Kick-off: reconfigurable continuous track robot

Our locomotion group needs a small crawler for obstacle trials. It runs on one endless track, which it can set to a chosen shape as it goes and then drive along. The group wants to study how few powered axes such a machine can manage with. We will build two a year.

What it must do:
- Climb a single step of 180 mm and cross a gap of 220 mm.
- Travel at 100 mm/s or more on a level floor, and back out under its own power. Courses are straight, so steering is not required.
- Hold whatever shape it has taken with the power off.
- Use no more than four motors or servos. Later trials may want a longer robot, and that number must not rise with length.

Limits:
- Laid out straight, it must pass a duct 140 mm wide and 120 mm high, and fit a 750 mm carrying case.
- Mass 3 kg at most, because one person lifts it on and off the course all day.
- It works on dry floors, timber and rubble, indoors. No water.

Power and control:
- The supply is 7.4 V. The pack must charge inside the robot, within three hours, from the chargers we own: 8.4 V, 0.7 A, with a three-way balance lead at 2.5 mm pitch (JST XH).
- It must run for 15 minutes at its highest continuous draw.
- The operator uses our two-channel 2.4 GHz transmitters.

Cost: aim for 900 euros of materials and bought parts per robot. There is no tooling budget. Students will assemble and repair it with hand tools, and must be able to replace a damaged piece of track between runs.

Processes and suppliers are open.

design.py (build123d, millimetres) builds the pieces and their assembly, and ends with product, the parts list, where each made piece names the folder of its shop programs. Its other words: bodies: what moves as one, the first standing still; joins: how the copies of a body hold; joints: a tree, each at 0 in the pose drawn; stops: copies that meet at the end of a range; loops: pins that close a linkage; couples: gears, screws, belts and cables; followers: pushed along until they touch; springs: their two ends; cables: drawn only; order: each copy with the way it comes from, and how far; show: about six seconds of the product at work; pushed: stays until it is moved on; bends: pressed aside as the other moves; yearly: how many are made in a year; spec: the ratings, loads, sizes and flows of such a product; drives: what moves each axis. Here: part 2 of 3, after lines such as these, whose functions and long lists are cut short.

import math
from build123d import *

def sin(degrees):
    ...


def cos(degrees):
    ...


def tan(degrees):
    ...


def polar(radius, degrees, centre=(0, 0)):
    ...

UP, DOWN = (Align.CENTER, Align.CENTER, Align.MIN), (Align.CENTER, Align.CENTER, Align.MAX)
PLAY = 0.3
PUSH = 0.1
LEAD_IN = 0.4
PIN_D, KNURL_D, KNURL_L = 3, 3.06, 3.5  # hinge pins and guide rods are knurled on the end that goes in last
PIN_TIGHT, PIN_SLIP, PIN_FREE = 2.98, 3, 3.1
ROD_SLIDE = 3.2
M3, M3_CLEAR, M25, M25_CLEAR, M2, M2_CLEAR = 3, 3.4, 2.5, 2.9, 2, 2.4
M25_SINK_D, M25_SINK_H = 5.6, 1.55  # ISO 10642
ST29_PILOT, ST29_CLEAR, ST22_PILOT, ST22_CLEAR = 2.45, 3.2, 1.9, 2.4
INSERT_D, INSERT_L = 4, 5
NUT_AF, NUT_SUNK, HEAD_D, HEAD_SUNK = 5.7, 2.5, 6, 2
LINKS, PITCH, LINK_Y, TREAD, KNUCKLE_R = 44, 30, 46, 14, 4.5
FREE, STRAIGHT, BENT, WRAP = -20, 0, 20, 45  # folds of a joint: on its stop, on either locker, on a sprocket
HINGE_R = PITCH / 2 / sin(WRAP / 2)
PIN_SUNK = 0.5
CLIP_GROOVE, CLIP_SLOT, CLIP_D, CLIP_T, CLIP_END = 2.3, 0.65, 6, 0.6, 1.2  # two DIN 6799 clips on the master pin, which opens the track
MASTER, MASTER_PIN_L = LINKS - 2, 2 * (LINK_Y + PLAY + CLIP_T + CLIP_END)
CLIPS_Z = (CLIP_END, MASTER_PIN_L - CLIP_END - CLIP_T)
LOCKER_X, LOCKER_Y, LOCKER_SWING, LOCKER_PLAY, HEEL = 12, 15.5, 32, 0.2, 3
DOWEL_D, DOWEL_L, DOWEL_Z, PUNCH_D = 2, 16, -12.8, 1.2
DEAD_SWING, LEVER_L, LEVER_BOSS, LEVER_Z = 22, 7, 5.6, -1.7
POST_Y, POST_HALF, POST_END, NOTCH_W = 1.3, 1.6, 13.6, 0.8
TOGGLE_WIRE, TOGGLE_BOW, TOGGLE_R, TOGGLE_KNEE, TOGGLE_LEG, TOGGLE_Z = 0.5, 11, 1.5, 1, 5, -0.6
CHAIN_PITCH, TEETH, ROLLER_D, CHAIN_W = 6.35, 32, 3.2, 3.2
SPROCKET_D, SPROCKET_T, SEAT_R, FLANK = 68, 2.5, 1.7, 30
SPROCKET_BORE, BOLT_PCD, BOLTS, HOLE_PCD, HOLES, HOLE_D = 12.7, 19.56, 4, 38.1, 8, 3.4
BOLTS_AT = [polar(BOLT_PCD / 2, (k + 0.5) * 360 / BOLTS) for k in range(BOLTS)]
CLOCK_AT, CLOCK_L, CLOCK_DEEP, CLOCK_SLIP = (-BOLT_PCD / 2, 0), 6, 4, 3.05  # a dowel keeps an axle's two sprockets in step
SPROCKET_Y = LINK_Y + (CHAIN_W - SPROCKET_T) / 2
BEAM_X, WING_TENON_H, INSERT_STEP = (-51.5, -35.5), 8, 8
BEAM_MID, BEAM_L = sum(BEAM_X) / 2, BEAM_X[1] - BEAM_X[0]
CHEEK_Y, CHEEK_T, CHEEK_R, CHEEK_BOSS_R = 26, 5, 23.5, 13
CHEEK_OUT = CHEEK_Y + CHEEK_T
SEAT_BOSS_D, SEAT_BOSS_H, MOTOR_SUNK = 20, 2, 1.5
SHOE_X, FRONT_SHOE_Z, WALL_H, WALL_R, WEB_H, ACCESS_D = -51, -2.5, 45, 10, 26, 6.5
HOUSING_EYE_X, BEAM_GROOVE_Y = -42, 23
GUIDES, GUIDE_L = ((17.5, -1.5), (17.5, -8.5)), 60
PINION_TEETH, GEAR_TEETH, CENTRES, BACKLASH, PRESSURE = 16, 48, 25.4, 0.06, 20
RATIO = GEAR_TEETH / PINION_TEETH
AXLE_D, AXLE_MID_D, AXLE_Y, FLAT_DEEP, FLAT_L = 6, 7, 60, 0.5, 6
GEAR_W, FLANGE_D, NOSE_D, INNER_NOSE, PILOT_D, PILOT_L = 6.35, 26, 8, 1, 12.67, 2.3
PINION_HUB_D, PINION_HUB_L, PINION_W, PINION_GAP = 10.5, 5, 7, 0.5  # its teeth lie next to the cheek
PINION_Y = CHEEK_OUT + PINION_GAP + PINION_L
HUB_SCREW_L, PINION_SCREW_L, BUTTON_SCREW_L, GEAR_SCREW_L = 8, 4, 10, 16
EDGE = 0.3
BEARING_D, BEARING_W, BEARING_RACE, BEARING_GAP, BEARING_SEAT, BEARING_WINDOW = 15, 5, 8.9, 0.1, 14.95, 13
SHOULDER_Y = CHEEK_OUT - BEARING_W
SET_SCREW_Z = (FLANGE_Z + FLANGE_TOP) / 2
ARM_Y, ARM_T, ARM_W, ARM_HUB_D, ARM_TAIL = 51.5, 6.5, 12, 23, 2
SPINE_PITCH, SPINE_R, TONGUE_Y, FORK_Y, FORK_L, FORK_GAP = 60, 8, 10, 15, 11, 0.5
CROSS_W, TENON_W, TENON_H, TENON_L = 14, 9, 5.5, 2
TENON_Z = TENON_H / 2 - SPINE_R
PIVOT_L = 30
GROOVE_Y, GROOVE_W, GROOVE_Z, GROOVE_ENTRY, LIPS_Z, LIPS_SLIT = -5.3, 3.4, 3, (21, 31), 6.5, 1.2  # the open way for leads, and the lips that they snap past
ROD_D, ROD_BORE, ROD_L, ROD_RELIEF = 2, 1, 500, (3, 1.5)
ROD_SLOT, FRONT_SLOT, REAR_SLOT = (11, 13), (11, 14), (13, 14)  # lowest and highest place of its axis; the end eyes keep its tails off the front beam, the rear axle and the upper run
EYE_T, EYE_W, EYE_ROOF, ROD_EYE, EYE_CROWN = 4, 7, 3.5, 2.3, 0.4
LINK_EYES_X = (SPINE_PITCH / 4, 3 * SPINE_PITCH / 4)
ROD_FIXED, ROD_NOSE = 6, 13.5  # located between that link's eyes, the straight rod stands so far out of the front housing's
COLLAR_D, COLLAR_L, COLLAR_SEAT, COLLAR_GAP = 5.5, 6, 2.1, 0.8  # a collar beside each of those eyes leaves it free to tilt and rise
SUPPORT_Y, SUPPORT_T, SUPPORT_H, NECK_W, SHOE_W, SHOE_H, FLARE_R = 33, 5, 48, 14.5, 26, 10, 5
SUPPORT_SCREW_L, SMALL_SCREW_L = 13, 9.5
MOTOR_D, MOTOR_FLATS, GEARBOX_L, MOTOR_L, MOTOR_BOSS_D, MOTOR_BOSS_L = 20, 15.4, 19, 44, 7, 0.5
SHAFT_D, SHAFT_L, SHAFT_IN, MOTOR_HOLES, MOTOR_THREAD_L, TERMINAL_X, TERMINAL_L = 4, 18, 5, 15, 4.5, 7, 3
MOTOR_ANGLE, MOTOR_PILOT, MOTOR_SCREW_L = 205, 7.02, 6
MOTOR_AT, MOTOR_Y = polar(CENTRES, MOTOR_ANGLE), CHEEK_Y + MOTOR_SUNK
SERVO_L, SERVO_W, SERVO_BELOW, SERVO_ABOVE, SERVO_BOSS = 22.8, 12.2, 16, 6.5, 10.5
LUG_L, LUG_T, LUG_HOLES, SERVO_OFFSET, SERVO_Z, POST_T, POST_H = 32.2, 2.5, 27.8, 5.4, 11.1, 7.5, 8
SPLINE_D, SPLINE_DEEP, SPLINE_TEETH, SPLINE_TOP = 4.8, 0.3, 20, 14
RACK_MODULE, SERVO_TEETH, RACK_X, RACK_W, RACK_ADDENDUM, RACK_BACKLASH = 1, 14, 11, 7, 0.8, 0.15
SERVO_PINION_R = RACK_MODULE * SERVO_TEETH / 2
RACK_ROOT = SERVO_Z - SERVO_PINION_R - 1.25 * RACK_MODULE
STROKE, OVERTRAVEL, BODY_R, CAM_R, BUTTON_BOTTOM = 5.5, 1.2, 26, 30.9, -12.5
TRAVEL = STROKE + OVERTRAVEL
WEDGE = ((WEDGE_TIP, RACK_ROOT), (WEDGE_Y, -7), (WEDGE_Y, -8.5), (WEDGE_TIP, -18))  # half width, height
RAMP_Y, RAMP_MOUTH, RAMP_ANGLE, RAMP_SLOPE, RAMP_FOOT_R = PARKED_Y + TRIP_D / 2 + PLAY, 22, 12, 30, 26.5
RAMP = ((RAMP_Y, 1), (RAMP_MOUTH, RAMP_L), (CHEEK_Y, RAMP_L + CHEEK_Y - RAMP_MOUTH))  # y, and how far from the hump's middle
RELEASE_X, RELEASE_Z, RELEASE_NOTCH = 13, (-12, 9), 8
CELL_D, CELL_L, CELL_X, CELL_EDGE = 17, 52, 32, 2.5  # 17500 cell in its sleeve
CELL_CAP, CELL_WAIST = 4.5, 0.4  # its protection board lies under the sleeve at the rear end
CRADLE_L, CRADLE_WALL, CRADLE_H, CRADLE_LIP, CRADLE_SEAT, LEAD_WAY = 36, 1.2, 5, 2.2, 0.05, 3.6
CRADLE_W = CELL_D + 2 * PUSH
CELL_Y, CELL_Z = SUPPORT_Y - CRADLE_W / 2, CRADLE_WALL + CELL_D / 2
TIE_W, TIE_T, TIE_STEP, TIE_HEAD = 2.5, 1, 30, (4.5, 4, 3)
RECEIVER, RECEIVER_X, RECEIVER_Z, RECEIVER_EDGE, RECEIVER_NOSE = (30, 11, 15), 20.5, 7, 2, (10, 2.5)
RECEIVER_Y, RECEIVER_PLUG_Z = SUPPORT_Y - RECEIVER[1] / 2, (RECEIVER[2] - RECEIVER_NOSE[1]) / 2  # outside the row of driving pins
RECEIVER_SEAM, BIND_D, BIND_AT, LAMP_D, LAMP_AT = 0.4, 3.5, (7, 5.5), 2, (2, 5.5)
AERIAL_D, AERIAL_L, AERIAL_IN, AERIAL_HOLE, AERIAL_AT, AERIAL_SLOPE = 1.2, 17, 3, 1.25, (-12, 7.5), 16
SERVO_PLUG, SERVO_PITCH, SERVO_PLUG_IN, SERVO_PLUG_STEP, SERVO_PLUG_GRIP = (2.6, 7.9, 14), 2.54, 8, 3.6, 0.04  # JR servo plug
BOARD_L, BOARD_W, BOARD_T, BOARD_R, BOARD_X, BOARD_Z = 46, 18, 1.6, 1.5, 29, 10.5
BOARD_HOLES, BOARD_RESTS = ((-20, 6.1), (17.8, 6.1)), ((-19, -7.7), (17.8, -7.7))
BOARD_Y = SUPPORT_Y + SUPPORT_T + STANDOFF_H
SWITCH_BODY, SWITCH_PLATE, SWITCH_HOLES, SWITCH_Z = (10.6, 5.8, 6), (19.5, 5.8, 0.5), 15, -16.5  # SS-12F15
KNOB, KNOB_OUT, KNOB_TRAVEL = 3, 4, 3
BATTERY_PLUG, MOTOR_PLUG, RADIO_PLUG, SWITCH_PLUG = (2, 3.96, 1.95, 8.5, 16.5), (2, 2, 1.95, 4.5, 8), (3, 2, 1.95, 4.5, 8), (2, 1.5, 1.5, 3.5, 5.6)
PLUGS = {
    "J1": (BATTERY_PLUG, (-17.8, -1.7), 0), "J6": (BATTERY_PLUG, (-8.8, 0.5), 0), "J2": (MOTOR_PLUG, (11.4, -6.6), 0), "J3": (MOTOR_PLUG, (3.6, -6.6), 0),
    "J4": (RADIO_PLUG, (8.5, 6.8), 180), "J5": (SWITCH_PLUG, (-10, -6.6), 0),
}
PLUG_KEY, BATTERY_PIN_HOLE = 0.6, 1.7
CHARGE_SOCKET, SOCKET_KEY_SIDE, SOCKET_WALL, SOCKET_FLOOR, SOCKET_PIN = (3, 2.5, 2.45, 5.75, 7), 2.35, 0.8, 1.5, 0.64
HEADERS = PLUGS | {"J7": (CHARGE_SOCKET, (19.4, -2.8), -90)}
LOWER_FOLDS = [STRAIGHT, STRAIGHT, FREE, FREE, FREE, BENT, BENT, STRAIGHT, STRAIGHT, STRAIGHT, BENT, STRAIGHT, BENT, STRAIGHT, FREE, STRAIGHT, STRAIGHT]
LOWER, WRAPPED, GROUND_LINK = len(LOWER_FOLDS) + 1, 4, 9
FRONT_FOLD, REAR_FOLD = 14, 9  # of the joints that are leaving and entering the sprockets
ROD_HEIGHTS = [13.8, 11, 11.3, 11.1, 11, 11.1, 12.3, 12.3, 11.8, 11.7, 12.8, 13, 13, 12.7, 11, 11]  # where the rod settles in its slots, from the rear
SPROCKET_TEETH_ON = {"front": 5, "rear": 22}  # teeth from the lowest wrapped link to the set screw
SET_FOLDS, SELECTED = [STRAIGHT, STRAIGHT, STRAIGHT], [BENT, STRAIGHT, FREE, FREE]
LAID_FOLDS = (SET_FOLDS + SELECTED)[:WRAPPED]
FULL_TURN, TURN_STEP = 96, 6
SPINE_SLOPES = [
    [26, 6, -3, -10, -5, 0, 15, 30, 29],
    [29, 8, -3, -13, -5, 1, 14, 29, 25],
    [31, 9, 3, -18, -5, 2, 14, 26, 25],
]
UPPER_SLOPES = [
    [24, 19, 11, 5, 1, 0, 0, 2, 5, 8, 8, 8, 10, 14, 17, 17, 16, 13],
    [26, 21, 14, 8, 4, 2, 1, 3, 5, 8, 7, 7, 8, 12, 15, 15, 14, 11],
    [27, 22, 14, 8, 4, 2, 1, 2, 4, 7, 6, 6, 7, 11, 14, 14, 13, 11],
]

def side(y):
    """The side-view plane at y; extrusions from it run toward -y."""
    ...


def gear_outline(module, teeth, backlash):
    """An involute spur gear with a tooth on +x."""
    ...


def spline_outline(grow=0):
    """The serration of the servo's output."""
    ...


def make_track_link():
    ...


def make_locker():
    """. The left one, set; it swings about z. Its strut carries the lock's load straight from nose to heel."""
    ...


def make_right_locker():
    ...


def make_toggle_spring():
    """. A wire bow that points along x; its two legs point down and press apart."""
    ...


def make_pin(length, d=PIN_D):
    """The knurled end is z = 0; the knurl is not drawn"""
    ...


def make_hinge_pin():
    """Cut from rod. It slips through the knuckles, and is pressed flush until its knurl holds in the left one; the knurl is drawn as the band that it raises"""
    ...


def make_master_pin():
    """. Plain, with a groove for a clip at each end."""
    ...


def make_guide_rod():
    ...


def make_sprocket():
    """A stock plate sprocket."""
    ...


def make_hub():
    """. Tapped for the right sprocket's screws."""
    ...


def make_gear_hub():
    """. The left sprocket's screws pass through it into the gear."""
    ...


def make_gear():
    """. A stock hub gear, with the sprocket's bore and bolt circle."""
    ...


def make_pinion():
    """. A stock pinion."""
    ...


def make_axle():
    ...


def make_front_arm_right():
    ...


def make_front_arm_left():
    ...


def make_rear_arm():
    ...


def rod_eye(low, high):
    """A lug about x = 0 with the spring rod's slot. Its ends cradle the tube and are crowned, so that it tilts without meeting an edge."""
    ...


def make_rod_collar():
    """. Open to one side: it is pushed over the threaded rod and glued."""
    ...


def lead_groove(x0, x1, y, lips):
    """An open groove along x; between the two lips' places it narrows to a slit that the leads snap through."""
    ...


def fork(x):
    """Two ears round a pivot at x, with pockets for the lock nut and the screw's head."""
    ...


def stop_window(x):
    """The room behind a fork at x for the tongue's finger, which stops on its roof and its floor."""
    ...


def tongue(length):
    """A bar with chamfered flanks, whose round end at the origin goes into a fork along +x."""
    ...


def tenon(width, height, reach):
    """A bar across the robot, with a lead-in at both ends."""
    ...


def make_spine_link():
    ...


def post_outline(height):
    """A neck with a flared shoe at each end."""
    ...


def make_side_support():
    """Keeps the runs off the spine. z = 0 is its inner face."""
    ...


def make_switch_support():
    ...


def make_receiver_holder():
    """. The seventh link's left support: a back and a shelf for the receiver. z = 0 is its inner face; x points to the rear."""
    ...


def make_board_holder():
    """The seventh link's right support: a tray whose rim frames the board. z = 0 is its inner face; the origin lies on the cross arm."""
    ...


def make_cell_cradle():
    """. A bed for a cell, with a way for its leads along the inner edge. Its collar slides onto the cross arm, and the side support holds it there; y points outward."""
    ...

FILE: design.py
def housing(shoes, guide_bore, rod_slot):
    """What the two ends share: a beam that carries the arms, cheeks for axle and motor, and walls with shoes."""
    with BuildPart() as part:
        with Locations((BEAM_MID, 0, 0)):
            Box(BEAM_L, 2 * ARM_Y, 2 * SPINE_R)
            add(tenon(BEAM_L, WING_TENON_H, ARM_Y + TENON_L))
        with BuildSketch(side(CHEEK_OUT), side(-CHEEK_Y)):
            Circle(CHEEK_R)
            with Locations(MOTOR_AT):
                Circle(CHEEK_BOSS_R)
            Polygon((BEAM_X[1], SPINE_R), (MOTOR_AT[0] - CHEEK_BOSS_R, SPINE_R), polar(CHEEK_BOSS_R, 180, MOTOR_AT), MOTOR_AT, (0, 0), polar(CHEEK_R, 120), align=None)
            Polygon(MOTOR_AT, polar(CHEEK_BOSS_R, -90, MOTOR_AT), (0, -CHEEK_R), (0, 0), align=None)
            with Locations(*GUIDES):
                Circle(guide_bore / 2, mode=Mode.SUBTRACT)
        extrude(amount=CHEEK_T)
        with BuildSketch(side(SUPPORT_Y + SUPPORT_T), side(-SUPPORT_Y)):
            with Locations((SHOE_X, 0)):
                add(shoes)
            with Locations((-SPINE_PITCH, 0)):
                Circle(ACCESS_D / 2, mode=Mode.SUBTRACT)
        extrude(amount=SUPPORT_T)
        # Seats of the axle's bearings, each with a shoulder for its outer ring
        with Locations(*(Plane((0, way * CHEEK_OUT, 0), z_dir=(0, way, 0)) for way in (-1, 1))):
            Cylinder(SEAT_BOSS_D / 2, CHEEK_T + SEAT_BOSS_H, align=DOWN)
            CounterSinkHole(BEARING_SEAT / 2, BEARING_SEAT / 2 + LEAD_IN, BEARING_W, 90)
            Hole(BEARING_WINDOW / 2, CHEEK_T + SEAT_BOSS_H)
        # The motor goes in through the right cheek. Its pilot is reamed with the left bearing's seat, which fixes the gears' centres
        with Locations(Plane((MOTOR_AT[0], CHEEK_Y, MOTOR_AT[1]), z_dir=(0, -1, 0))):
            Cone(MOTOR_D / 2 + PUSH, MOTOR_D / 2 + PUSH + LEAD_IN, LEAD_IN, align=DOWN, mode=Mode.SUBTRACT)
            Hole(MOTOR_D / 2 + PUSH, MOTOR_SUNK)
            Hole(MOTOR_PILOT / 2, CHEEK_T)
        with Locations(*(Plane((MOTOR_AT[0], CHEEK_OUT, MOTOR_AT[1] + way * MOTOR_HOLES / 2), z_dir=(0, 1, 0)) for way in (-1, 1))):
            CounterSinkHole(M25_CLEAR / 2, M25_SINK_D / 2, CHEEK_T, 90)
        with Locations(Plane((MOTOR_AT[0], -CHEEK_OUT, MOTOR_AT[1]), z_dir=(0, -1, 0))):
            Hole(MOTOR_D / 2 + PLAY, CHEEK_T)
        with Locations(*(Plane((BEAM_MID, way * (ARM_Y + TENON_L), 0), (1, 0, 0), (0, way, 0)) for way in (-1, 1))), GridLocations(INSERT_STEP, 0, 2, 1):
            Hole(INSERT_D / 2, INSERT_L + 2)
        with Locations((HOUSING_EYE_X, 0, 0)):
            add(rod_eye(*rod_slot))
    return part.part


def parking_ramps(inner_r):
    """. Two humps about an axle that push both rows of driving pins in, whichever way the track runs."""
    with BuildPart() as ramps:
        with BuildSketch(Plane((0, 0, 0), (0, 1, 0), (cos(RAMP_ANGLE), 0, sin(RAMP_ANGLE)))):
            Polygon(*((y, -z) for y, z in RAMP), *RAMP[::-1], align=None)
        extrude(amount=CAM_R)
        mirror(about=Plane.XZ)
        Cylinder(CAM_R, 2 * CHEEK_Y, rotation=(90, 0, 0), mode=Mode.INTERSECT)
        Cylinder(inner_r, 2 * CHEEK_Y, rotation=(90, 0, 0), mode=Mode.SUBTRACT)
    return ramps.part


def make_front_housing():
    with BuildSketch() as shoes:
        with Locations((0, FRONT_SHOE_Z)):
            add(post_outline(WALL_H))
    with BuildPart() as front:
        add(housing(shoes.sketch, PIN_TIGHT, FRONT_SLOT))
        add(fork(-SPINE_PITCH))
        add(stop_window(-SPINE_PITCH), mode=Mode.SUBTRACT)
        for way in (-1, 1):
            add(lead_groove(*BEAM_X, way * BEAM_GROOVE_Y, (BEAM_MID - EYE_T, BEAM_MID + EYE_T)), mode=Mode.SUBTRACT)
        # Ramps above the button free each link before it is selected, and before it backs onto the upper run
        with BuildSketch(side(CHEEK_OUT), side(-CHEEK_Y)):
            Rectangle(CAM_R, 2 * RAMP[-1][1], rotation=RAMP_ANGLE, align=(Align.MIN, Align.CENTER))
            Circle(CAM_R - 1, mode=Mode.INTERSECT)
            Circle(CHEEK_R - 1, mode=Mode.SUBTRACT)
        extrude(amount=CHEEK_T)
        add(parking_ramps(RAMP_FOOT_R))
        # Posts for the servo's lugs
        with BuildSketch(Plane.YZ):
            with Locations((0, SERVO_Z)):
                Rectangle(2 * CHEEK_Y, POST_H)
                Rectangle(SERVO_L + 2 * PUSH, SERVO_W, mode=Mode.SUBTRACT)
                with GridLocations(LUG_HOLES, 0, 2, 1):
                    Circle(ST22_PILOT / 2, mode=Mode.SUBTRACT)
        extrude(amount=-POST_T)
    return front.part


def make_rear_housing():
    with BuildSketch() as shoes:
        RectangleRounded(SHOE_W, WALL_H, WALL_R)
        Rectangle(BEAM_X[1] - SHOE_X, WEB_H, align=(Align.MIN, Align.CENTER))
    with BuildPart() as rear:
        add(housing(shoes.sketch, ST29_CLEAR, REAR_SLOT))
        with Locations(Pos(-SPINE_PITCH, 0, 0) * Rot(0, 0, 180)):
            add(tongue(FORK_L))
        add(lead_groove(*BEAM_X, -GROOVE_Y, (BEAM_MID, BEAM_MID + EYE_T)), mode=Mode.SUBTRACT)
        # The heads of the release's screws lie under the gear
        with Locations(*(Plane((x, way * CHEEK_OUT, z), z_dir=(0, way, 0)) for x, z in GUIDES for way in (-1, 1))):
            Hole(HEAD_D / 2, HEAD_SUNK)
    return rear.part


# ---------------------------------------------------------------- lock selector and release


def make_button():
    """. Its wedge pushes one row of driving pins outward, past their springs' dead point. In the front housing's coordinates."""
    half = CHEEK_Y - TRAVEL
    step, pitch_z = math.pi * RACK_MODULE, SERVO_Z - SERVO_PINION_R
    with BuildPart() as button:
        with BuildSketch(Plane.YZ.offset(RACK_X)):
            Polygon(*WEDGE[::-1], *((-y, z) for y, z in WEDGE), align=None)
        extrude(amount=CAM_R)
        Cylinder(CAM_R, 2 * half, rotation=(90, 0, 0), mode=Mode.INTERSECT)
        with BuildSketch(side(half)):
            with Locations((RACK_X, BUTTON_BOTTOM)):
                Rectangle(BODY_R, RACK_ROOT - BUTTON_BOTTOM, align=Align.MIN)
            Circle(BODY_R, mode=Mode.INTERSECT)
        extrude(amount=2 * half)
        with BuildSketch(Plane.YZ.offset(RACK_X)):
            flank = [(step / 4 - RACK_BACKLASH / 2 + (pitch_z - z) * tan(PRESSURE), z) for z in (RACK_ROOT, pitch_z + RACK_ADDENDUM)]
            with Locations(*((SERVO_OFFSET + (k + 0.5) * step, 0) for k in range(-4, 3))):
                Polygon(*flank, *((-y, z) for y, z in flank[::-1]), align=None)
        extrude(amount=RACK_W)
        with Locations(*(Plane((x, half, z), z_dir=(0, 1, 0)) for x, z in GUIDES)):
            Hole(ROD_SLIDE / 2, 2 * half)
    return button.part


def make_servo_pinion():
    with BuildPart() as pinion:
        with BuildSketch():
            add(gear_outline(RACK_MODULE, SERVO_TEETH, RACK_BACKLASH))
            Circle(M25_CLEAR / 2, mode=Mode.SUBTRACT)
        extrude(amount=RACK_W)
        with BuildSketch():
            add(spline_outline(0.03))
        extrude(amount=SPLINE_TOP - RACK_X, mode=Mode.SUBTRACT)
    return pinion.part


def make_release():
    """. It frees every link that reaches the rear; a notch passes the spring rod's tail. In the rear housing's coordinates."""
    with BuildPart() as release:
        with BuildSketch(side(CHEEK_Y)):
            with Locations((RELEASE_X, RELEASE_Z[0])):
                Rectangle(BODY_R, RELEASE_Z[1] - RELEASE_Z[0], align=Align.MIN)
            Circle(BODY_R, mode=Mode.INTERSECT)
        extrude(amount=2 * CHEEK_Y)
        add(parking_ramps(CHEEK_R))
        with Locations(*(Plane((x, CHEEK_Y, z), z_dir=(0, 1, 0)) for x, z in GUIDES)):
            Hole(ST29_PILOT / 2, 2 * CHEEK_Y)
        with Locations((RELEASE_X, 0, GUIDES[0][1] - ST29_PILOT)):
            Box(CAM_R, RELEASE_NOTCH, CAM_R, align=(Align.MIN, Align.CENTER, Align.MIN), mode=Mode.SUBTRACT)
    return release.part


def header_pin(name, pin):
    """Where a plug's pin lies on the board."""
    (ways, pitch, *_), centre, turn = HEADERS[name]
    return polar((pin - (ways + 1) / 2) * pitch, turn, centre)


def make_driver_board():
    with BuildPart() as board:
        with BuildSketch():
            RectangleRounded(BOARD_L, BOARD_W, BOARD_R)
            with Locations(*BOARD_HOLES):
                Circle(ST22_CLEAR / 2, mode=Mode.SUBTRACT)
            with Locations(*(header_pin(name, pin) for name in ("J1", "J6") for pin in (1, 2))):
                Circle(BATTERY_PIN_HOLE / 2, mode=Mode.SUBTRACT)
        extrude(amount=BOARD_T)
    return board.part


# ---------------------------------------------------------------- bought parts


def make_screw(d, length, head_d, head_h, key=0, domed=False):
    with BuildPart() as screw:
        Cylinder(head_d / 2, head_h, align=UP)
        if domed:
            fillet(screw.edges().sort_by(Axis.Z)[-1], 0.7 * head_h)
        else:
            chamfer(screw.edges().sort_by(Axis.Z)[-1], 0.1 * d)
        Cylinder(d / 2, length, align=DOWN)
        chamfer(screw.edges().sort_by(Axis.Z)[0], 0.12 * d)
        with BuildSketch(Plane.XY.offset(head_h)):
            if key:
                RegularPolygon(key / 2, 6, major_radius=False)
            else:
                Rectangle(0.5 * head_d, 0.12 * head_d)
                Rectangle(0.12 * head_d, 0.5 * head_d)
        extrude(amount=-0.55 * head_h, mode=Mode.SUBTRACT)
    return screw.part


def make_sunk_screw(d, length, head_d, head_h, key):
    with BuildPart() as screw:
        Cylinder(d / 2, length, align=DOWN)
        chamfer(screw.edges().sort_by(Axis.Z)[0], 0.1 * d)
        Cone(d / 2, head_d / 2, head_h, align=DOWN)
        with BuildSketch():
            RegularPolygon(key / 2, 6, major_radius=False)
        extrude(amount=-0.7 * head_h, mode=Mode.SUBTRACT)
    return screw.part


def make_set_screw(length):
    with BuildPart() as screw:
        Cylinder(M3 / 2, length, align=DOWN)
        chamfer(screw.edges().sort_by(Axis.Z)[0], 0.12 * M3)
        with BuildSketch():
            RegularPolygon(0.75, 6, major_radius=False)
        extrude(amount=-1.5, mode=Mode.SUBTRACT)
    return screw.part


def make_clip():
    """It opens toward +x."""
    with BuildPart() as clip:
        add(make_ring(CLIP_D, CLIP_GROOVE, CLIP_T))
        Box(CLIP_D, 0.85 * CLIP_GROOVE, CLIP_T, align=(Align.MIN, Align.CENTER, Align.MIN), mode=Mode.SUBTRACT)
    return clip.part


def make_nut(d, flats, height, collar_top=0):
    with BuildPart() as nut:
        with BuildSketch():
            RegularPolygon(flats / 2, 6, major_radius=False, rotation=90)
        extrude(amount=height)
        if collar_top:
            Cylinder(flats / 2 - 0.15, collar_top, align=UP)
        Hole(d / 2)
    return nut.part


def make_ring(outside, inside, length, align=UP):
    with BuildPart() as ring:
        Cylinder(outside / 2, length, align=align)
        Cylinder(inside / 2, length, align=align, mode=Mode.SUBTRACT)
    return ring.part


def make_motor():
    """The flange is z = 0."""
    with BuildPart() as motor:
        with BuildSketch():
            Circle(MOTOR_D / 2)
            Rectangle(MOTOR_D, MOTOR_FLATS, mode=Mode.INTERSECT)
        extrude(amount=-MOTOR_L)
        Cylinder(MOTOR_D / 2, GEARBOX_L, align=DOWN)
        Cylinder(MOTOR_BOSS_D / 2, MOTOR_BOSS_L, align=UP)
        Cylinder(SHAFT_D / 2 + 0.02, 2 * SHAFT_IN, mode=Mode.SUBTRACT)
        with GridLocations(0, MOTOR_HOLES, 1, 2):
            Hole(M25 / 2, MOTOR_THREAD_L)
        with Locations((0, 0, -MOTOR_L)), GridLocations(2 * TERMINAL_X, 0, 2, 1):
            Box(0.5, 2, TERMINAL_L, align=DOWN)
    return motor.part


def make_motor_shaft():
    with BuildPart() as shaft:
        with Locations((0, 0, -SHAFT_IN)):
            Cylinder(SHAFT_D / 2, SHAFT_IN + SHAFT_L, align=UP)
        with Locations((SHAFT_D / 2 - FLAT_DEEP, 0, 3)):
            Box(SHAFT_D, SHAFT_D, SHAFT_L, align=(Align.MIN, Align.CENTER, Align.MIN), mode=Mode.SUBTRACT)
    return shaft.part


def make_servo():
    """The underside of the lugs is z = 0."""
    with BuildPart() as servo:
        with Locations((0, 0, -SERVO_BELOW)):
            Box(SERVO_L, SERVO_W, SERVO_BELOW + SERVO_ABOVE, align=UP)
        Box(LUG_L, SERVO_W, LUG_T, align=UP)
        with GridLocations(LUG_HOLES, 0, 2, 1):
            Hole(ST22_CLEAR / 2)
        with Locations((SERVO_OFFSET, 0, SERVO_BOSS)):
            Cylinder(SERVO_W / 2 - PLAY, SERVO_BOSS, align=DOWN)
            Hole(SPLINE_D / 2 + 0.02, SHAFT_IN)
    return servo.part


def make_servo_output():
    with BuildPart() as output:
        with Locations((0, 0, SERVO_BOSS)):
            Cylinder(SPLINE_D / 2, SHAFT_IN, align=DOWN)
        with BuildSketch(Plane.XY.offset(SERVO_BOSS)):
            add(spline_outline())
        extrude(amount=SPLINE_TOP - SERVO_BOSS)
        with Locations((0, 0, SPLINE_TOP)):
            Hole(M25 / 2, 5.5)
    return output.part


def make_cell():
    """It lies along x; the sleeve draws in behind the protection board."""
    with BuildPart() as cell:
        Cylinder(CELL_D / 2, CELL_L, rotation=(0, 90, 0))
        fillet(cell.edges().filter_by(GeomType.CIRCLE), CELL_EDGE)
        with Locations((CELL_CAP - CELL_L / 2, 0, 0)):
            Torus(CELL_D / 2 + CELL_WAIST, 2 * CELL_WAIST, rotation=(0, 90, 0), mode=Mode.SUBTRACT)
    return cell.part


def make_receiver():
    """A rounded case of two halves, whose top slopes down to the two sockets in its front end."""
    length, width, height = RECEIVER
    with BuildPart() as receiver:
        with BuildSketch(side(width / 2)) as outline:
            Polygon((-length / 2, 0), (length / 2, 0), (length / 2, height - RECEIVER_NOSE[1]), (length / 2 - RECEIVER_NOSE[0], height), (-length / 2, height), align=None)
            fillet(outline.vertices(), RECEIVER_EDGE)
        extrude(amount=width)
        fillet(receiver.faces().sort_by(Axis.Y)[0].edges(), RECEIVER_EDGE / 2)
        with BuildSketch(side(RECEIVER_SEAM / 2)):
            add(outline.sketch)
            offset(amount=-RECEIVER_SEAM, mode=Mode.SUBTRACT)
        extrude(amount=RECEIVER_SEAM, mode=Mode.SUBTRACT)
        # The bind button, the lamp's window and the aerial's hole
        with Locations(side(-width / 2)):
            with Locations(BIND_AT):
                Cylinder(BIND_D / 2, RECEIVER_SEAM, align=UP)
            with Locations(LAMP_AT):
                Hole(LAMP_D / 2, RECEIVER_SEAM)
            with Locations(AERIAL_AT):
                Hole(AERIAL_HOLE / 2, AERIAL_IN)
        with Locations(*((length / 2, way * SERVO_PLUG_STEP / 2, RECEIVER_PLUG_Z) for way in (-1, 1))):
            Box(SERVO_PLUG_IN, *(size - SERVO_PLUG_GRIP for size in SERVO_PLUG[:2]), align=(Align.MAX, Align.CENTER, Align.CENTER), mode=Mode.SUBTRACT)
    return receiver.part


def make_receiver_aerial():
    """It leaves the case along -y, and lies along x."""
    with BuildPart() as aerial:
        with BuildLine() as path:
            FilletPolyline((0, AERIAL_IN, 0), (0, -AERIAL_D, 0), (AERIAL_L, -AERIAL_D, 0), radius=0.8 * AERIAL_D)
        with BuildSketch(side(AERIAL_IN)):
            Circle(AERIAL_D / 2)
        sweep(path=path.wire())
    return aerial.part


def make_servo_plug():
    """It goes in along -x."""
    with BuildPart() as plug:
        Box(SERVO_PLUG[2], *SERVO_PLUG[:2], align=(Align.MIN, Align.CENTER, Align.CENTER))
        chamfer(plug.edges().group_by(Axis.X)[0], EDGE)
    return plug.part


def make_switch():
    """The underside of the plate is z = 0."""
    with BuildPart() as switch:
        Box(*SWITCH_PLATE, align=UP)
        Box(*SWITCH_BODY, align=DOWN)
        with GridLocations(SWITCH_HOLES, 0, 2, 1):
            Hole(M2_CLEAR / 2)
        Box(KNOB + KNOB_TRAVEL, KNOB + PUSH, 2 * KNOB, mode=Mode.SUBTRACT)
        with Locations((0, 0, -SWITCH_BODY[2])), GridLocations(KNOB_TRAVEL, 0, 3, 1):
            Box(0.5, 1.5, TERMINAL_L, align=DOWN)
    return switch.part


def make_switch_knob():
    with BuildPart() as knob:
        with Locations((0, 0, -KNOB)):
            Box(KNOB, KNOB, KNOB + KNOB_OUT, align=UP)
    return knob.part


def make_plug(ways, pitch, wall, depth, height):
    """The pins' row lies along x; the rib is the key."""
    with BuildPart() as plug:
        Box((ways - 1) * pitch + 2 * wall, depth, height, align=UP)
        chamfer(plug.edges().group_by(Axis.Z)[-1], LEAD_IN)
        with Locations((0, -depth / 2, height / 2)):
            Box(pitch, 2 * PLUG_KEY, height / 2)
    return plug.part


def make_socket(ways, pitch, wall, depth, height):
    """An open header. The pins' row lies along x; two slits in the wall at +y key the charger's plug."""
    length = (ways - 1) * pitch + 2 * wall
    with BuildPart() as socket:
        with Locations((0, SOCKET_KEY_SIDE - depth / 2)):
            Box(length, depth, height, align=UP)
            with Locations((0, 0, SOCKET_FLOOR)):
                Box(length - 2 * SOCKET_WALL, depth - 2 * SOCKET_WALL, height, align=UP, mode=Mode.SUBTRACT)
        with Locations((0, SOCKET_KEY_SIDE, height / 2)), GridLocations((ways - 1) * pitch, 0, 2, 1):
            Box(2 * SOCKET_WALL, 3 * SOCKET_WALL, height, align=UP, mode=Mode.SUBTRACT)
        with GridLocations(pitch, 0, ways, 1):
            Box(SOCKET_PIN, SOCKET_PIN, height - SOCKET_WALL, align=UP)
    return socket.part


def make_cable_tie():
    """Drawn tight round a cell, its leads and its cradle, and cut off; the origin lies on the cell's axis."""
    with BuildPart() as tie:
        with BuildSketch(Plane.YZ) as loop:
            with Locations((0, -PUSH)):
                Circle(CRADLE_W / 2)
                Rectangle(CRADLE_W, CELL_Z + CRADLE_WALL - PUSH, align=(Align.CENTER, Align.MAX))
            inside = loop.sketch_local
            offset(amount=TIE_T)
            add(inside, mode=Mode.SUBTRACT)
        extrude(amount=TIE_W / 2, both=True)
        with Locations((0, 0, -CELL_Z - CRADLE_WALL - TIE_T / 2)):
            Box(*TIE_HEAD, align=DOWN)
    return tie.part


def rod_ways(eyes):
    """The direction of the spring rod in each of its eyes."""
    steps = [(b - a).length for a, b in zip(eyes, eyes[1:])]
    chords = [(b - a) / step for a, b, step in zip(eyes, eyes[1:], steps)]
    ways = [chords[0], *chords]
    for _ in range(30):
        inner = [(3 * (h1 * c0 + h0 * c1) - h1 * w0 - h0 * w1) / (2 * (h0 + h1)) for h0, h1, c0, c1, w0, w1 in zip(steps, steps[1:], chords, chords[1:], ways, ways[2:])]
        ways = [(3 * chords[0] - inner[0]) / 2, *inner, (3 * chords[-1] - inner[-1]) / 2]
    return [way.normalized() for way in ways]


def make_spring_rod(eyes):
    """Carbon tube in the curve that it takes through its eyes (from the rear); both ends stand out of the last eyes and slide."""
    ways = rod_ways(eyes)
    with BuildPart() as rod:
        with BuildLine() as path:
            spans = []
            for a, b, w0, w1 in zip(eyes, eyes[1:], ways, ways[1:]):  # two arcs from eye to eye
                chord, both = b - a, w0 + w1
                reach = chord.dot(chord) / (chord.dot(both) + math.sqrt(chord.dot(both) ** 2 + (4 - both.dot(both)) * chord.dot(chord)))
                middle = (a + b + (w0 - w1) * reach) / 2
                spans.append(TangentArc(a, middle, tangent=w0).length + TangentArc(b, middle, tangent=-w1).length)
            front = (len(SLOPES) - ROD_FIXED) * SPINE_PITCH - LINK_EYES_X[-1] + HOUSING_EYE_X + ROD_NOSE
            tail = eyes[0] - ways[0] * (ROD_L - front - sum(spans[:HELD_EYE]))
            Line(tail, eyes[0])
            Line(eyes[-1], eyes[-1] + ways[-1] * (front - sum(spans[HELD_EYE:])))
        with BuildSketch(Plane(tail, z_dir=ways[0])):
            Circle(ROD_D / 2)
            Circle(ROD_BORE / 2, mode=Mode.SUBTRACT)
        sweep(path=path.wire())
    return rod.part


# ---------------------------------------------------------------- the shape of track and spine


def walk(start, headings, step):
    points = [start]
    for heading in headings:
        points.append(polar(step, heading, points[-1]))
    return points


def clamp(value, low=0, high=1):
    return min(max(value, low), high)


def between(values, index):
    """A value of the list at a fractional index."""
    k = clamp(int(index), 0, len(values) - 2)
    return values[k] + (values[k + 1] - values[k]) * clamp(index - k)


def reaching(start, end, headings, step, limits):
    """The headings, turned as little as can be within their limits, with which a chain from start ends at end."""
    for _ in range(20):
        headings = [clamp(h, *limit) for h, limit in zip(headings, limits)]
        free = [h for h, (low, high) in zip(headings, limits) if low < h < high]
        x, z = walk(start, headings, step)[-1]
        dx, dz = (end[0] - x) / step, (end[1] - z) / step
        xx, xz, zz = sum(sin(h) ** 2 for h in free), -sum(sin(h) * cos(h) for h in free), sum(cos(h) ** 2 for h in free)
        a, b = (zz * dx - xz * dz) / (xx * zz - xz**2), (xx * dz - xz * dx) / (xx * zz - xz**2)
        headings = [h + math.degrees(b * cos(h) - a * sin(h)) * (h in free) for h in headings]
    return headings


def lower_run(front_turn, rear_turn):
    """Hinges and headings from the last link to the top of the front sprocket. Each sprocket tips about one hinge after another."""
    folds = [REAR_FOLD, *LOWER_FOLDS, FRONT_FOLD, *[WRAP] * (WRAPPED - 1)]
    for n, laid in enumerate(LAID_FOLDS):
        opened, closed = min(front_turn, folds[LOWER + n] - laid), min(rear_turn, WRAP - folds[n])
        folds[LOWER + n], front_turn = folds[LOWER + n] - opened, front_turn - opened
        folds[n], rear_turn = folds[n] + closed, rear_turn - closed
    headings = [sum(folds[:n]) - sum(folds[:GROUND_LINK]) for n in range(len(folds) + 1)]
    return walk(walk((-PITCH / 2, TREAD), headings[:GROUND_LINK], -PITCH)[-1], headings, PITCH), headings

def shape(turn=0):
    """Hinges and headings of the track, then pivots and slopes of the spine, once the front sprocket has turned so far."""
    spine, run = ([between(column, turn / FULL_TURN * (len(table) - 1)) for column in zip(*table)] for table in (SPINE_SLOPES, UPPER_SLOPES))
    loose = LINKS - LOWER - WRAPPED - 1
    upper = [between(run, n + turn / WRAP - (WRAPPED - 1)) for n in range(loose)]
    rear_turn = turn
    for _ in range(10):  # the rear sprocket pays out what the upper run needs
        points, lower = lower_run(turn, rear_turn)
        wrapped = [(lower[0] + 180 - WRAP * (n + 1), lower[-1] - 180 + WRAP * (loose - n)) for n in range(loose)]
        reach = walk(points[0], [clamp(h, *limit) for h, limit in zip(upper, wrapped)], PITCH)[-1]
        rear_turn += (math.dist(points[0], points[-1]) - math.dist(points[0], reach)) / 2 if turn else 0
    upper = reaching(points[0], points[-1], upper, PITCH, wrapped)
    headings = [*lower[1:], *(h + 180 for h in upper[::-1]), lower[0] + 360]
    axles = [polar(HINGE_R, lower[n] + 90 - WRAP / 2, points[n]) for n in (0, len(lower) - 1)]
    slopes = reaching(*axles, spine, SPINE_PITCH, [(-90, 90)] * len(spine))
    return walk(points[1], headings, PITCH), headings, walk(axles[0], slopes, SPINE_PITCH), slopes


def frame(point, heading):
    return Pos(point[0], 0, point[1]) * Rot(0, -heading, 0)


def facing(way, y, x=0, z=0):
    """A place on the left (1) or right (-1) side, with its z pointing outward; its y points up on the right."""
    return Pos(x, way * y, z) * Rot(-way * 90, 0, 0)


def upright(way, y, x=0, z=0):
    """The same with its y up on both sides."""
    return Pos(x, way * y, z) * Rot(0, 0, 90 + way * 90) * Rot(90, 0, 0)


def locker_place(way, swing):
    return Pos(LOCKER_X, way * LOCKER_Y) * Rot(0, 0, -way * swing)


def toggle_place(way, swing):
    """A toggle spring between the post's notch and the lever's."""
    x, y = polar(LEVER_L, DEAD_SWING - swing - 90, (LOCKER_X, LOCKER_Y))
    return Pos((x + LOCKER_X) / 2, way * (y + POST_Y) / 2, TOGGLE_Z) * Rot(0, 0, -way * math.degrees(math.atan2(x - LOCKER_X, y - POST_Y)))


HINGES, HEADINGS, PIVOTS, SLOPES = shape()
SIDES = (1, -1)
TRACK = [frame(p, h) for p, h in zip(HINGES, HEADINGS)]
SPINE = [frame(p, h) for p, h in zip(PIVOTS[1:-2], SLOPES[1:-1])]
FRONT, REAR = frame(PIVOTS[-1], SLOPES[-1]), frame(PIVOTS[0], SLOPES[0]) * Rot(0, 0, 180)
ENDS = (FRONT, REAR)
AXLE_ANGLES = (
    HEADINGS[LOWER] - 90 + SPROCKET_TEETH_ON["front"] * 360 / TEETH - SLOPES[-1],
    180 - (HEADINGS[-1] - 90 + SPROCKET_TEETH_ON["rear"] * 360 / TEETH - SLOPES[0]),
)
AXLES = [end * frame((0, 0), a) for end, a in zip(ENDS, AXLE_ANGLES)]
MOTORS = [end * facing(1, MOTOR_Y, *MOTOR_AT) for end in ENDS]
# Each pinion meshes with its set screw pointing down
PINION_ANGLES = [(MOTOR_ANGLE - 180 + 180 / PINION_TEETH - RATIO * (a - MOTOR_ANGLE)) % (360 / PINION_TEETH) - 90 for a in AXLE_ANGLES]
PINIONS = [end * frame(MOTOR_AT, a) for end, a in zip(ENDS, PINION_ANGLES)]
SERVO = FRONT * Plane.YZ.location * Pos(0, SERVO_Z)
FORKS = [*SPINE, FRONT * Pos(-SPINE_PITCH, 0, 0)]
*SUPPORTS, RADIO_HOLDER, HOLDER = [link * upright(way, SUPPORT_Y, SPINE_PITCH / 2) for link in SPINE for way in SIDES]
BOARD = SPINE[-1] * upright(-1, BOARD_Y, BOARD_X, BOARD_Z)
SOCKETS = {name: BOARD * Pos(*centre) * Rot(0, 0, turn) * Rot(180, 0, 0) for name, (_, centre, turn) in PLUGS.items()}
SWITCH = SUPPORTS[-1] * Pos(0, SWITCH_Z, SUPPORT_T)
RADIO = SPINE[-1] * Pos(RECEIVER_X, RECEIVER_Y, RECEIVER_Z)
SERVO_PLUGS = [RADIO * Pos(RECEIVER[0] / 2 - SERVO_PLUG_IN, -way * SERVO_PLUG_STEP / 2, RECEIVER_PLUG_Z) for way in SIDES]
LUGS = [REAR * Pos(HOUSING_EYE_X, 0), *(link * Pos(x, 0) for link in SPINE for x in LINK_EYES_X), FRONT * Pos(HOUSING_EYE_X, 0)]
EYES = [(lug * Pos(0, 0, z)).position for lug, z in zip(LUGS, ROD_HEIGHTS)]
HELD_EYE = len(LINK_EYES_X) * ROD_FIXED  # the front one of that link
HELD_SPAN = Spline(*EYES[HELD_EYE - 1 : HELD_EYE + 1], tangents=rod_ways(EYES)[HELD_EYE - 1 : HELD_EYE + 1])
COLLARS_AT = [0.5 + way * (0.5 - (COLLAR_GAP + (EYE_T + COLLAR_L) / 2) / HELD_SPAN.length) for way in SIDES]
COLLARS = [Plane(HELD_SPAN @ at, (0, 1, 0), HELD_SPAN % at).location * Rot(0, 0, -90) for at in COLLARS_AT]
CELLS = [SPINE[-2] * Pos(CELL_X, way * CELL_Y, CELL_Z) for way in SIDES]
TIES = [SPINE[-2] * Pos((SPINE_PITCH + end * TIE_STEP) / 2, way * CELL_Y, CELL_Z) for way in SIDES for end in SIDES]
MASTER_PIN = TRACK[MASTER - 1] * facing(-1, -MASTER_PIN_L / 2, PITCH)
PINS = [link * facing(-1, PIN_SUNK - LINK_Y, PITCH) for link in TRACK]
# What each link's lockers are set to: the lower run, the links on their way to it, and those not yet released
LOCKS = dict(enumerate(LOWER_FOLDS + SET_FOLDS, 1)) | {LINKS - 1: STRAIGHT, LINKS: STRAIGHT}
LOCKERS = [(n, way, 0 if LOCKS.get(n) == fold else LOCKER_SWING) for n in range(1, LINKS + 1) for way, fold in zip(SIDES, (BENT, STRAIGHT))]

if __name__ == "__main__":
    track_link, hinge_pin, locker, right_locker = make_track_link(), make_hinge_pin(), make_locker(), make_right_locker()
    dowel, toggle_spring, clock_pin = make_pin(DOWEL_L, DOWEL_D), make_toggle_spring(), make_pin(CLOCK_L)
    spine_link, support, sprocket, rear_arm = make_spine_link(), make_side_support(), make_sprocket(), make_rear_arm()
    axle, gear, gear_hub, hub, pinion, motor, motor_shaft = make_axle(), make_gear(), make_gear_hub(), make_hub(), make_pinion(), make_motor(), make_motor_shaft()
    outer_ring, inner_ring = make_ring(BEARING_D, BEARING_RACE + BEARING_GAP, BEARING_W), make_ring(BEARING_RACE, AXLE_D, BEARING_W)
    pivot_screw, lock_nut, insert = make_screw(M3, PIVOT_L, 5.5, 3, 2.5), make_nut(M3, 5.5, 2.4, 4), make_ring(INSERT_D, M3, INSERT_L, DOWN)
    button_screw, gear_screw = (make_screw(M3, length, 5.7, 1.65, 2, True) for length in (BUTTON_SCREW_L, GEAR_SCREW_L))
    motor_screw, servo_screw = make_sunk_screw(M25, MOTOR_SCREW_L, M25_SINK_D, M25_SINK_H, 1.5), make_screw(M25, 8, 5, 2.1, domed=True)
    large_screw, small_screw = make_screw(2.9, SUPPORT_SCREW_L, 5.5, 2.4, domed=True), make_screw(2.2, SMALL_SCREW_L, 4.2, 1.8, domed=True)
    switch_screw, switch_nut = make_screw(M2, 8, 4, 1.6, domed=True), make_nut(M2, 4, 1.6)
    hub_set_screw, pinion_set_screw, guide_rod = make_set_screw(HUB_SCREW_L), make_set_screw(PINION_SCREW_L), make_guide_rod()
    cell, battery_plug, motor_plug, servo_plug = make_cell(), make_plug(*BATTERY_PLUG), make_plug(*MOTOR_PLUG), make_servo_plug()
    rod_collar, cable_tie, cell_cradle, clip = make_rod_collar(), make_cable_tie(), make_cell_cradle(), make_clip()
    arm_holes = [BEAM_MID + way * INSERT_STEP / 2 for way in SIDES]
    assembly = Compound(children=[
        *[place * track_link for place in TRACK],  # Track link
        *[TRACK[n - 1] * locker_place(way, swing) * locker for n, way, swing in LOCKERS[::2]],  # Locker
        *[TRACK[n - 1] * locker_place(way, swing) * right_locker for n, way, swing in LOCKERS[1::2]],  # Right locker
        *[TRACK[n - 1] * Pos(LOCKER_X, way * LOCKER_Y, DOWEL_Z + DOWEL_L) * Rot(180, 0, 0) * dowel for n, way, _ in LOCKERS],  # Locker dowel
        *[TRACK[n - 1] * toggle_place(way, swing) * toggle_spring for n, way, swing in LOCKERS],  # Toggle spring
        *[place * hinge_pin for n, place in enumerate(PINS, 1) if n != MASTER],  # Hinge pin
        MASTER_PIN * make_master_pin(),  # Master pin-1
        *[MASTER_PIN * Pos(0, 0, z) * Rot(0, 0, 90) * clip for z in CLIPS_Z],  # Master clip
        FRONT * make_front_housing(),  # Front housing-1
        REAR * make_rear_housing(),  # Rear housing-1
        *[place * spine_link for place in SPINE],  # Spine link
        *[place * facing(-1, FORK_Y - HEAD_SUNK) * pivot_screw for place in FORKS],  # Pivot screw
        *[place * facing(1, FORK_Y - NUT_SUNK) * lock_nut for place in FORKS],  # Lock nut
        make_spring_rod(EYES),  # Spring rod-1
        *[place * rod_collar for place in COLLARS],  # Rod collar
        *[place * support for place in SUPPORTS[:-1]],  # Side support
        SUPPORTS[-1] * make_switch_support(),  # Switch support-1
        RADIO_HOLDER * make_receiver_holder(),  # Receiver holder-1
        HOLDER * make_board_holder(),  # Board holder-1
        *[place * Pos(0, TENON_Z, SUPPORT_T) * large_screw for place in (*SUPPORTS, RADIO_HOLDER, HOLDER)],  # Support screw
        *[place * motor for place in MOTORS],  # Motor
        *[place * facing(1, MOTOR_Y) * motor_shaft for place in PINIONS],  # Motor shaft
        *[place * Pos(0, way * MOTOR_HOLES / 2, CHEEK_OUT - MOTOR_Y) * motor_screw for place in MOTORS for way in SIDES],  # Motor screw
        *[place * facing(-1, -PINION_Y) * pinion for place in PINIONS],  # Pinion
        *[place * Pos(SHAFT_D / 2 - FLAT_DEEP + PINION_SCREW_L, PINION_Y - PINION_HUB_L / 2) * Rot(0, 90, 0) * pinion_set_screw for place in PINIONS],  # Pinion set screw
        *[place * facing(1, 0) * axle for place in AXLES],  # Axle
        *[place * facing(1, CHEEK_OUT + INNER_NOSE) * gear for place in AXLES],  # Gear
        *[place * facing(1, CHEEK_OUT) * gear_hub for place in AXLES],  # Gear hub
        *[place * facing(-1, CHEEK_OUT) * hub for place in AXLES],  # Hub
        *[place * Pos(AXLE_D / 2 - FLAT_DEEP + HUB_SCREW_L, way * (CHEEK_OUT + SET_SCREW_Z)) * Rot(0, 90, 0) * hub_set_screw for place in AXLES for way in SIDES],  # Hub set screw
        *[place * facing(way, SPROCKET_Y - CLOCK_DEEP, *CLOCK_AT) * clock_pin for place in AXLES for way in SIDES],  # Sprocket dowel
        *[place * facing(way, SPROCKET_Y) * sprocket for place in AXLES for way in SIDES],  # Sprocket
        *[place * facing(1, SPROCKET_Y + SPROCKET_T, *at) * gear_screw for place in AXLES for at in BOLTS_AT],  # Gear screw
        *[place * facing(-1, SPROCKET_Y + SPROCKET_T, *at) * button_screw for place in AXLES for at in BOLTS_AT],  # Sprocket screw
        *[place * facing(way, y) * inner_ring for y in (ARM_Y, SHOULDER_Y) for place in AXLES for way in SIDES],  # Bearing inner
        *[end * facing(way, y) * outer_ring for y in (ARM_Y, SHOULDER_Y) for end in ENDS for way in SIDES],  # Bearing outer
        FRONT * facing(1, ARM_Y) * make_front_arm_left(),  # Front arm left-1
        FRONT * facing(-1, ARM_Y) * make_front_arm_right(),  # Front arm right-1
        *[REAR * facing(way, ARM_Y) * rear_arm for way in SIDES],  # Rear arm
        *[end * facing(way, ARM_Y + TENON_L, x) * insert for end in ENDS for way in SIDES for x in arm_holes],  # Insert
        *[end * facing(way, ARM_Y + ARM_T, x) * button_screw for end in ENDS for way in SIDES for x in arm_holes],  # Arm screw
        SERVO * make_servo(),  # Servo-1
        SERVO * Pos(SERVO_OFFSET, 0) * make_servo_output(),  # Servo output-1
        SERVO * Pos(SERVO_OFFSET, 0, RACK_X) * Rot(0, 0, -90) * make_servo_pinion(),  # Servo pinion-1
        SERVO * Pos(SERVO_OFFSET, 0, RACK_X + RACK_W) * servo_screw,  # Servo pinion screw-1
        *[SERVO * Pos(way * LUG_HOLES / 2, 0, LUG_T) * small_screw for way in SIDES],  # Servo screw
        FRONT * make_button(),  # Button-1
        *[FRONT * facing(-1, -GUIDE_L / 2, *at) * guide_rod for at in GUIDES],  # Guide rod
        REAR * make_release(),  # Release-1
        *[REAR * facing(way, CHEEK_OUT - HEAD_SUNK, *at) * large_screw for way in SIDES for at in GUIDES],  # Release screw
        *[place * cell for place in CELLS],  # Cell
        *[SPINE[-2] * Pos(SPINE_PITCH / 2, 0) * Rot(0, 0, 90 - way * 90) * cell_cradle for way in SIDES],  # Cell cradle
        *[place * cable_tie for place in TIES],  # Cable tie
        RADIO * make_receiver(),  # Receiver-1
        RADIO * Pos(AERIAL_AT[0], -RECEIVER[1] / 2, AERIAL_AT[1]) * Rot(0, -AERIAL_SLOPE, 0) * make_receiver_aerial(),  # Receiver aerial-1
        *[place * servo_plug for place in SERVO_PLUGS],  # Servo plug
        BOARD * make_driver_board(),  # Driver board-1
        *[BOARD * Pos(*at, BOARD_T) * small_screw for at in BOARD_HOLES],  # Small screw
        *[SOCKETS[name] * battery_plug for name in ("J1", "J6")],  # Battery plug
        *[SOCKETS[name] * motor_plug for name in ("J2", "J3")],  # Motor plug
        SOCKETS["J4"] * make_plug(*RADIO_PLUG),  # Radio plug-1
        SOCKETS["J5"] * make_plug(*SWITCH_PLUG),  # Switch plug-1
        BOARD * Pos(*HEADERS["J7"][1], BOARD_T) * Rot(0, 0, HEADERS["J7"][2]) * make_socket(*CHARGE_SOCKET),  # Charge socket-1
        SWITCH * make_switch(),  # Switch-1
        SWITCH * Pos(KNOB_TRAVEL / 2, 0) * make_switch_knob(),  # Switch knob-1
        *[SWITCH * Pos(way * SWITCH_HOLES / 2, 0, SWITCH_PLATE[2]) * switch_screw for way in SIDES],  # Switch screw
        *[SWITCH * Pos(way * SWITCH_HOLES / 2, 0, -SUPPORT_T) * Rot(180, 0, 0) * switch_nut for way in SIDES],  # Switch nut
    ])


def made(folder, material, finish, **more):
    return {"folder": folder, "material": material, "finish": finish, **more}


def bought(name, finish=None, **more):
    return {"bought": name, **({"finish": finish} if finish else {}), **more}


def tapped(d, pitch, start, end):
    return {"male": False, "d": d, "pitch": pitch, "from": list(start), "to": list(end)}


def spot(place, x=0, y=0, z=0):
    return list((place * Pos(x, y, z)).position)


def way_of(place, x=0, y=0, z=0):
    return list((place * Pos(x, y, z)).position - place.position)


def copies(name, *numbers):
    return [f"{name}-{n}" for n in numbers]


def pair(name, n):
    return copies(name, 2 * n - 1, 2 * n)


WHITE, BLACK, BLUE, DARK_BLUE = "#f4f1e6 plastic", "#17171a plastic", "#58aec4 plastic", "#35599a plastic"
GEARMOTOR, MICRO_SERVO, SLIDE_SWITCH = "20D gear motor 156:1, 6 V 90 rpm 2.9 A stalled", "micro servo MG90S, 5 V 0.2 N m", "slide switch SS-12F15, 50 V 0.5 A"
RADIO_RECEIVER = "2.4 GHz radio receiver, 2 channels, 5 V 30 mA, with its wire aerial"
pieces = {
    "Track link": made("track_link", "resin", WHITE),
    "Locker": made("locker", "resin", WHITE),
    "Right locker": made("right_locker", "resin", WHITE),
    "Toggle spring": made("toggle_spring", "stainless spring steel 301", "stainless steel", flexible=True),
    "Hinge pin": made("hinge_pin", "stainless steel 303", "stainless steel"),
    "Master pin": made("master_pin", "stainless steel 303", "stainless steel"),
    "Guide rod": made("guide_rod", "stainless steel 303", "stainless steel"),
    "Front housing": made("front_housing", "PETG", BLACK),
    "Rear housing": made("rear_housing", "PETG", BLACK),
    "Spine link": made("spine_link", "PETG", BLUE),
    "Side support": made("side_support", "PETG", BLACK),
    "Switch support": made("switch_support", "PETG", BLACK),
    "Receiver holder": made("receiver_holder", "PETG", "light grey plastic"),
    "Rod collar": made("rod_collar", "resin", BLACK),
    "Board holder": made("board_holder", "PETG", "light grey plastic"),
    "Cell cradle": made("cell_cradle", "PETG", DARK_BLUE),
    "Front arm left": made("front_arm_left", "PETG", BLACK),
    "Front arm right": made("front_arm_right", "PETG", BLACK),
    "Rear arm": made("rear_arm", "PETG", BLACK),
    "Button": made("button", "PA12", BLACK),
    "Release": made("release", "PA12", BLACK),
    "Servo pinion": made("servo_pinion", "resin", WHITE),
    "Gear hub": made("gear_hub", "aluminium 7075-T6", "aluminium"),
    "Hub": made("hub", "aluminium 7075-T6", "aluminium"),
    "Axle": made("axle", "stainless steel 303", "stainless steel"),
    "Driver board": made("driver_board", "FR4", "#8e1f28 plastic"),
    "Sprocket": bought(f"plate sprocket for ANSI 25 chain, {TEETH} teeth, bore {SPROCKET_BORE}", "aluminium", material="aluminium 6061-T6", grams=20),
    "Gear": bought(f"hub gear 32 DP, {GEAR_TEETH} teeth, bore {SPROCKET_BORE}", "aluminium", material="aluminium 7075-T6", grams=17, threads=[tapped(M3, 0.5, (*at, GEAR_W), (*at, 0)) for at in BOLTS_AT]),
    "Pinion": bought(f"pinion 32 DP, {PINION_TEETH} teeth, bore {SHAFT_D}", "brass", material="brass C360", grams=10, threads=[tapped(M3, 0.5, *((d / 2, 0, PINION_HUB_L / 2) for d in (PINION_HUB_D, SHAFT_D)))]),
    "Motor": bought(GEARMOTOR, "steel", grams=44, threads=[tapped(M25, 0.45, (0, y, 0), (0, y, -MOTOR_THREAD_L)) for y in (-MOTOR_HOLES / 2, MOTOR_HOLES / 2)]),
    "Motor shaft": bought(GEARMOTOR, "steel", grams=2),
    "Servo": bought(MICRO_SERVO, BLACK, grams=13),
    "Servo output": bought(MICRO_SERVO, "brass", grams=1, threads=[tapped(M25, 0.45, (0, 0, SPLINE_TOP), (0, 0, SPLINE_TOP - 5.5))]),
    "Cell": bought("LiPo cell 17500, 3.7 V 1100 mAh 10 C, sleeved, with protection board and its thermistor", "#3f6fb0 plastic", grams=24),
    "Receiver": bought(RADIO_RECEIVER, "#d9622b plastic", grams=6),
    "Receiver aerial": bought(RADIO_RECEIVER, BLACK, grams=0.1),
    "Servo plug": bought("servo plug JR, 3 ways, 3 A", BLACK, grams=0.3),
    "Battery plug": bought("JST VH plug and header, 2 ways, 10 A", "white plastic", grams=1.2),
    "Motor plug": bought("JST PH plug and header, 2 ways, 2 A", "white plastic", grams=0.3),
    "Radio plug": bought("JST PH plug and header, 3 ways, 2 A", "white plastic", grams=0.4),
    "Switch plug": bought("JST ZH plug and header, 2 ways, 1 A", "white plastic", grams=0.1),
    "Charge socket": bought("JST XH header B3B-XH-A, 3 ways, 3 A", "white plastic", grams=0.4),
    "Cable tie": bought(f"cable tie {TIE_W} x 100", BLACK, material="PA6", grams=0.2, flexible=True),
    "Switch": bought(SLIDE_SWITCH, "steel", grams=2),
    "Switch knob": bought(SLIDE_SWITCH, BLACK, grams=0.1),
    "Spring rod": bought("carbon fibre tube 2 x 1 x 500, pultruded T700 in epoxy", BLACK, material="carbon fibre", grams=2, flexible=True),
    "Bearing inner": bought("BEARING 696"),
    "Bearing outer": bought("BEARING 696"),
    "Locker dowel": bought(f"knurled pin {DOWEL_D} x {DOWEL_L}, knurled for 2.5 at one end", "stainless steel", material="stainless steel 303", grams=0.4),
    "Sprocket dowel": bought(f"ISO2338 {PIN_D}x{CLOCK_L}"),
    "Master clip": bought(f"DIN6799 {CLIP_GROOVE}"),
    "Pivot screw": bought(f"ISO4762 M3x{PIVOT_L}"),
    "Lock nut": bought("ISO10511 M3"),
    "Insert": bought(f"INSERT M3x{INSERT_L}"),
    # Screws that run in metal without a lock nut carry a nylon locking patch
    "Arm screw": bought(f"ISO7380 M3x{BUTTON_SCREW_L}", "blackened steel"),
    "Sprocket screw": bought(f"ISO7380 M3x{BUTTON_SCREW_L}", "blackened steel"),
    "Gear screw": bought(f"ISO7380 M3x{GEAR_SCREW_L}", "blackened steel"),
    "Motor screw": bought(f"ISO10642 M2.5x{MOTOR_SCREW_L}"),
    "Servo pinion screw": bought("ISO7045 M2.5x8"),
    "Hub set screw": bought(f"ISO4026 M3x{HUB_SCREW_L}"),
    "Pinion set screw": bought(f"ISO4026 M3x{PINION_SCREW_L}"),
    "Support screw": bought(f"TAPPING 2.9x{SUPPORT_SCREW_L}", "blackened steel"),
    "Release screw": bought(f"TAPPING 2.9x{SUPPORT_SCREW_L}", "blackened steel"),
    "Servo screw": bought(f"TAPPING 2.2x{SMALL_SCREW_L}"),
    "Small screw": bought(f"TAPPING 2.2x{SMALL_SCREW_L}"),
    "Switch screw": bought("ISO7045 M2x8"),
    "Switch nut": bought("ISO4032 M2"),
}

ALL_LINKS = range(1, LINKS + 1)
LOCKER_NAMES = [f"{name}-{n}" for n in ALL_LINKS for name in ("Locker", "Right locker")]
PIN_NAMES = [*copies("Hinge pin", *range(1, MASTER)), "Master pin-1", *copies("Hinge pin", *range(MASTER, LINKS))]
SUPPORT_NAMES = [*copies("Side support", *range(1, len(SUPPORTS))), "Switch support-1", "Receiver holder-1", "Board holder-1"]
RECEIVER_NAMES = ["Receiver-1", "Receiver aerial-1"]
ARM_NAMES = ["Front arm left-1", "Front arm right-1", "Rear arm-1", "Rear arm-2"]
PLUG_NAMES = [*pair("Battery plug", 1), *pair("Motor plug", 1), "Radio plug-1", "Switch plug-1"]
END_NAMES = ("front", "rear")
SPINE_NAMES = ["Rear housing-1", *copies("Spine link", *range(1, len(SPINE) + 1)), "Front housing-1"]
SPINE_BODIES = ["rear housing", *(f"spine {n}" for n in range(1, len(SPINE) + 1)), "front housing"]
bodies = {f"link {n}": [f"Track link-{n}", PIN_NAMES[n - 1], *pair("Locker dowel", n), *pair("Toggle spring", n)] for n in sorted(ALL_LINKS, key=lambda n: n != GROUND_LINK)}
bodies[f"link {MASTER}"] += pair("Master clip", 1)
bodies |= {f"locker {k}": [name] for k, name in enumerate(LOCKER_NAMES, 1)}
for n in range(1, len(SPINE) + 1):
    bodies[f"spine {n}"] = [f"Spine link-{n}", f"Pivot screw-{n}", f"Lock nut-{n}", *SUPPORT_NAMES[2 * n - 2 : 2 * n], *pair("Support screw", n)]
bodies[f"spine {ROD_FIXED}"] += ["Spring rod-1", *pair("Rod collar", 1)]
bodies["spine 6"] += [*pair("Cell", 1), *pair("Cell cradle", 1), *copies("Cable tie", 1, 2, 3, 4), "Switch-1", *pair("Switch screw", 1), *pair("Switch nut", 1)]
bodies["spine 7"] += ["Driver board-1", *PLUG_NAMES, "Charge socket-1", *RECEIVER_NAMES, *pair("Servo plug", 1), *pair("Small screw", 1)]
for n, end in enumerate(END_NAMES, 1):
    fours = range(4 * n - 3, 4 * n + 1)
    bodies[f"{end} housing"] = [f"{end.title()} housing-1", f"Motor-{n}", *pair("Motor screw", n), *ARM_NAMES[2 * n - 2 : 2 * n], *copies("Insert", *fours), *copies("Arm screw", *fours)]
    bodies[f"{end} axle"] = [f"Axle-{n}", f"Gear-{n}", f"Gear hub-{n}", f"Hub-{n}", *pair("Hub set screw", n), *pair("Sprocket", n), *pair("Sprocket dowel", n), *copies("Gear screw", *fours), *copies("Sprocket screw", *fours)]
    bodies[f"{end} rotor"] = [f"Motor shaft-{n}", f"Pinion-{n}", f"Pinion set screw-{n}"]
    for body, ring in ((f"{end} housing", "Bearing outer"), (f"{end} axle", "Bearing inner")):
        bodies[body] += pair(ring, n) + pair(ring, n + len(ENDS))
bodies["front housing"] += ["Pivot screw-8", "Lock nut-8", "Servo-1", *pair("Servo screw", 1), *pair("Guide rod", 1)]
bodies["rear housing"] += ["Release-1", *copies("Release screw", 1, 2, 3, 4)]
bodies |= {"servo output": ["Servo output-1", "Servo pinion-1", "Servo pinion screw-1"], "button": ["Button-1"], "knob": ["Switch knob-1"]}

joins = [[PIN_NAMES[n - 1], f"Track link-{n}", "press"] for n in ALL_LINKS if n != MASTER]
joins += [[f"Locker dowel-{k}", f"Track link-{n}", "press"] for k, (n, _, _) in enumerate(LOCKERS, 1)]
joins += [[f"Insert-{k}", "Front housing-1" if k <= 4 else "Rear housing-1", "press"] for k in range(1, 9)]  # melted in
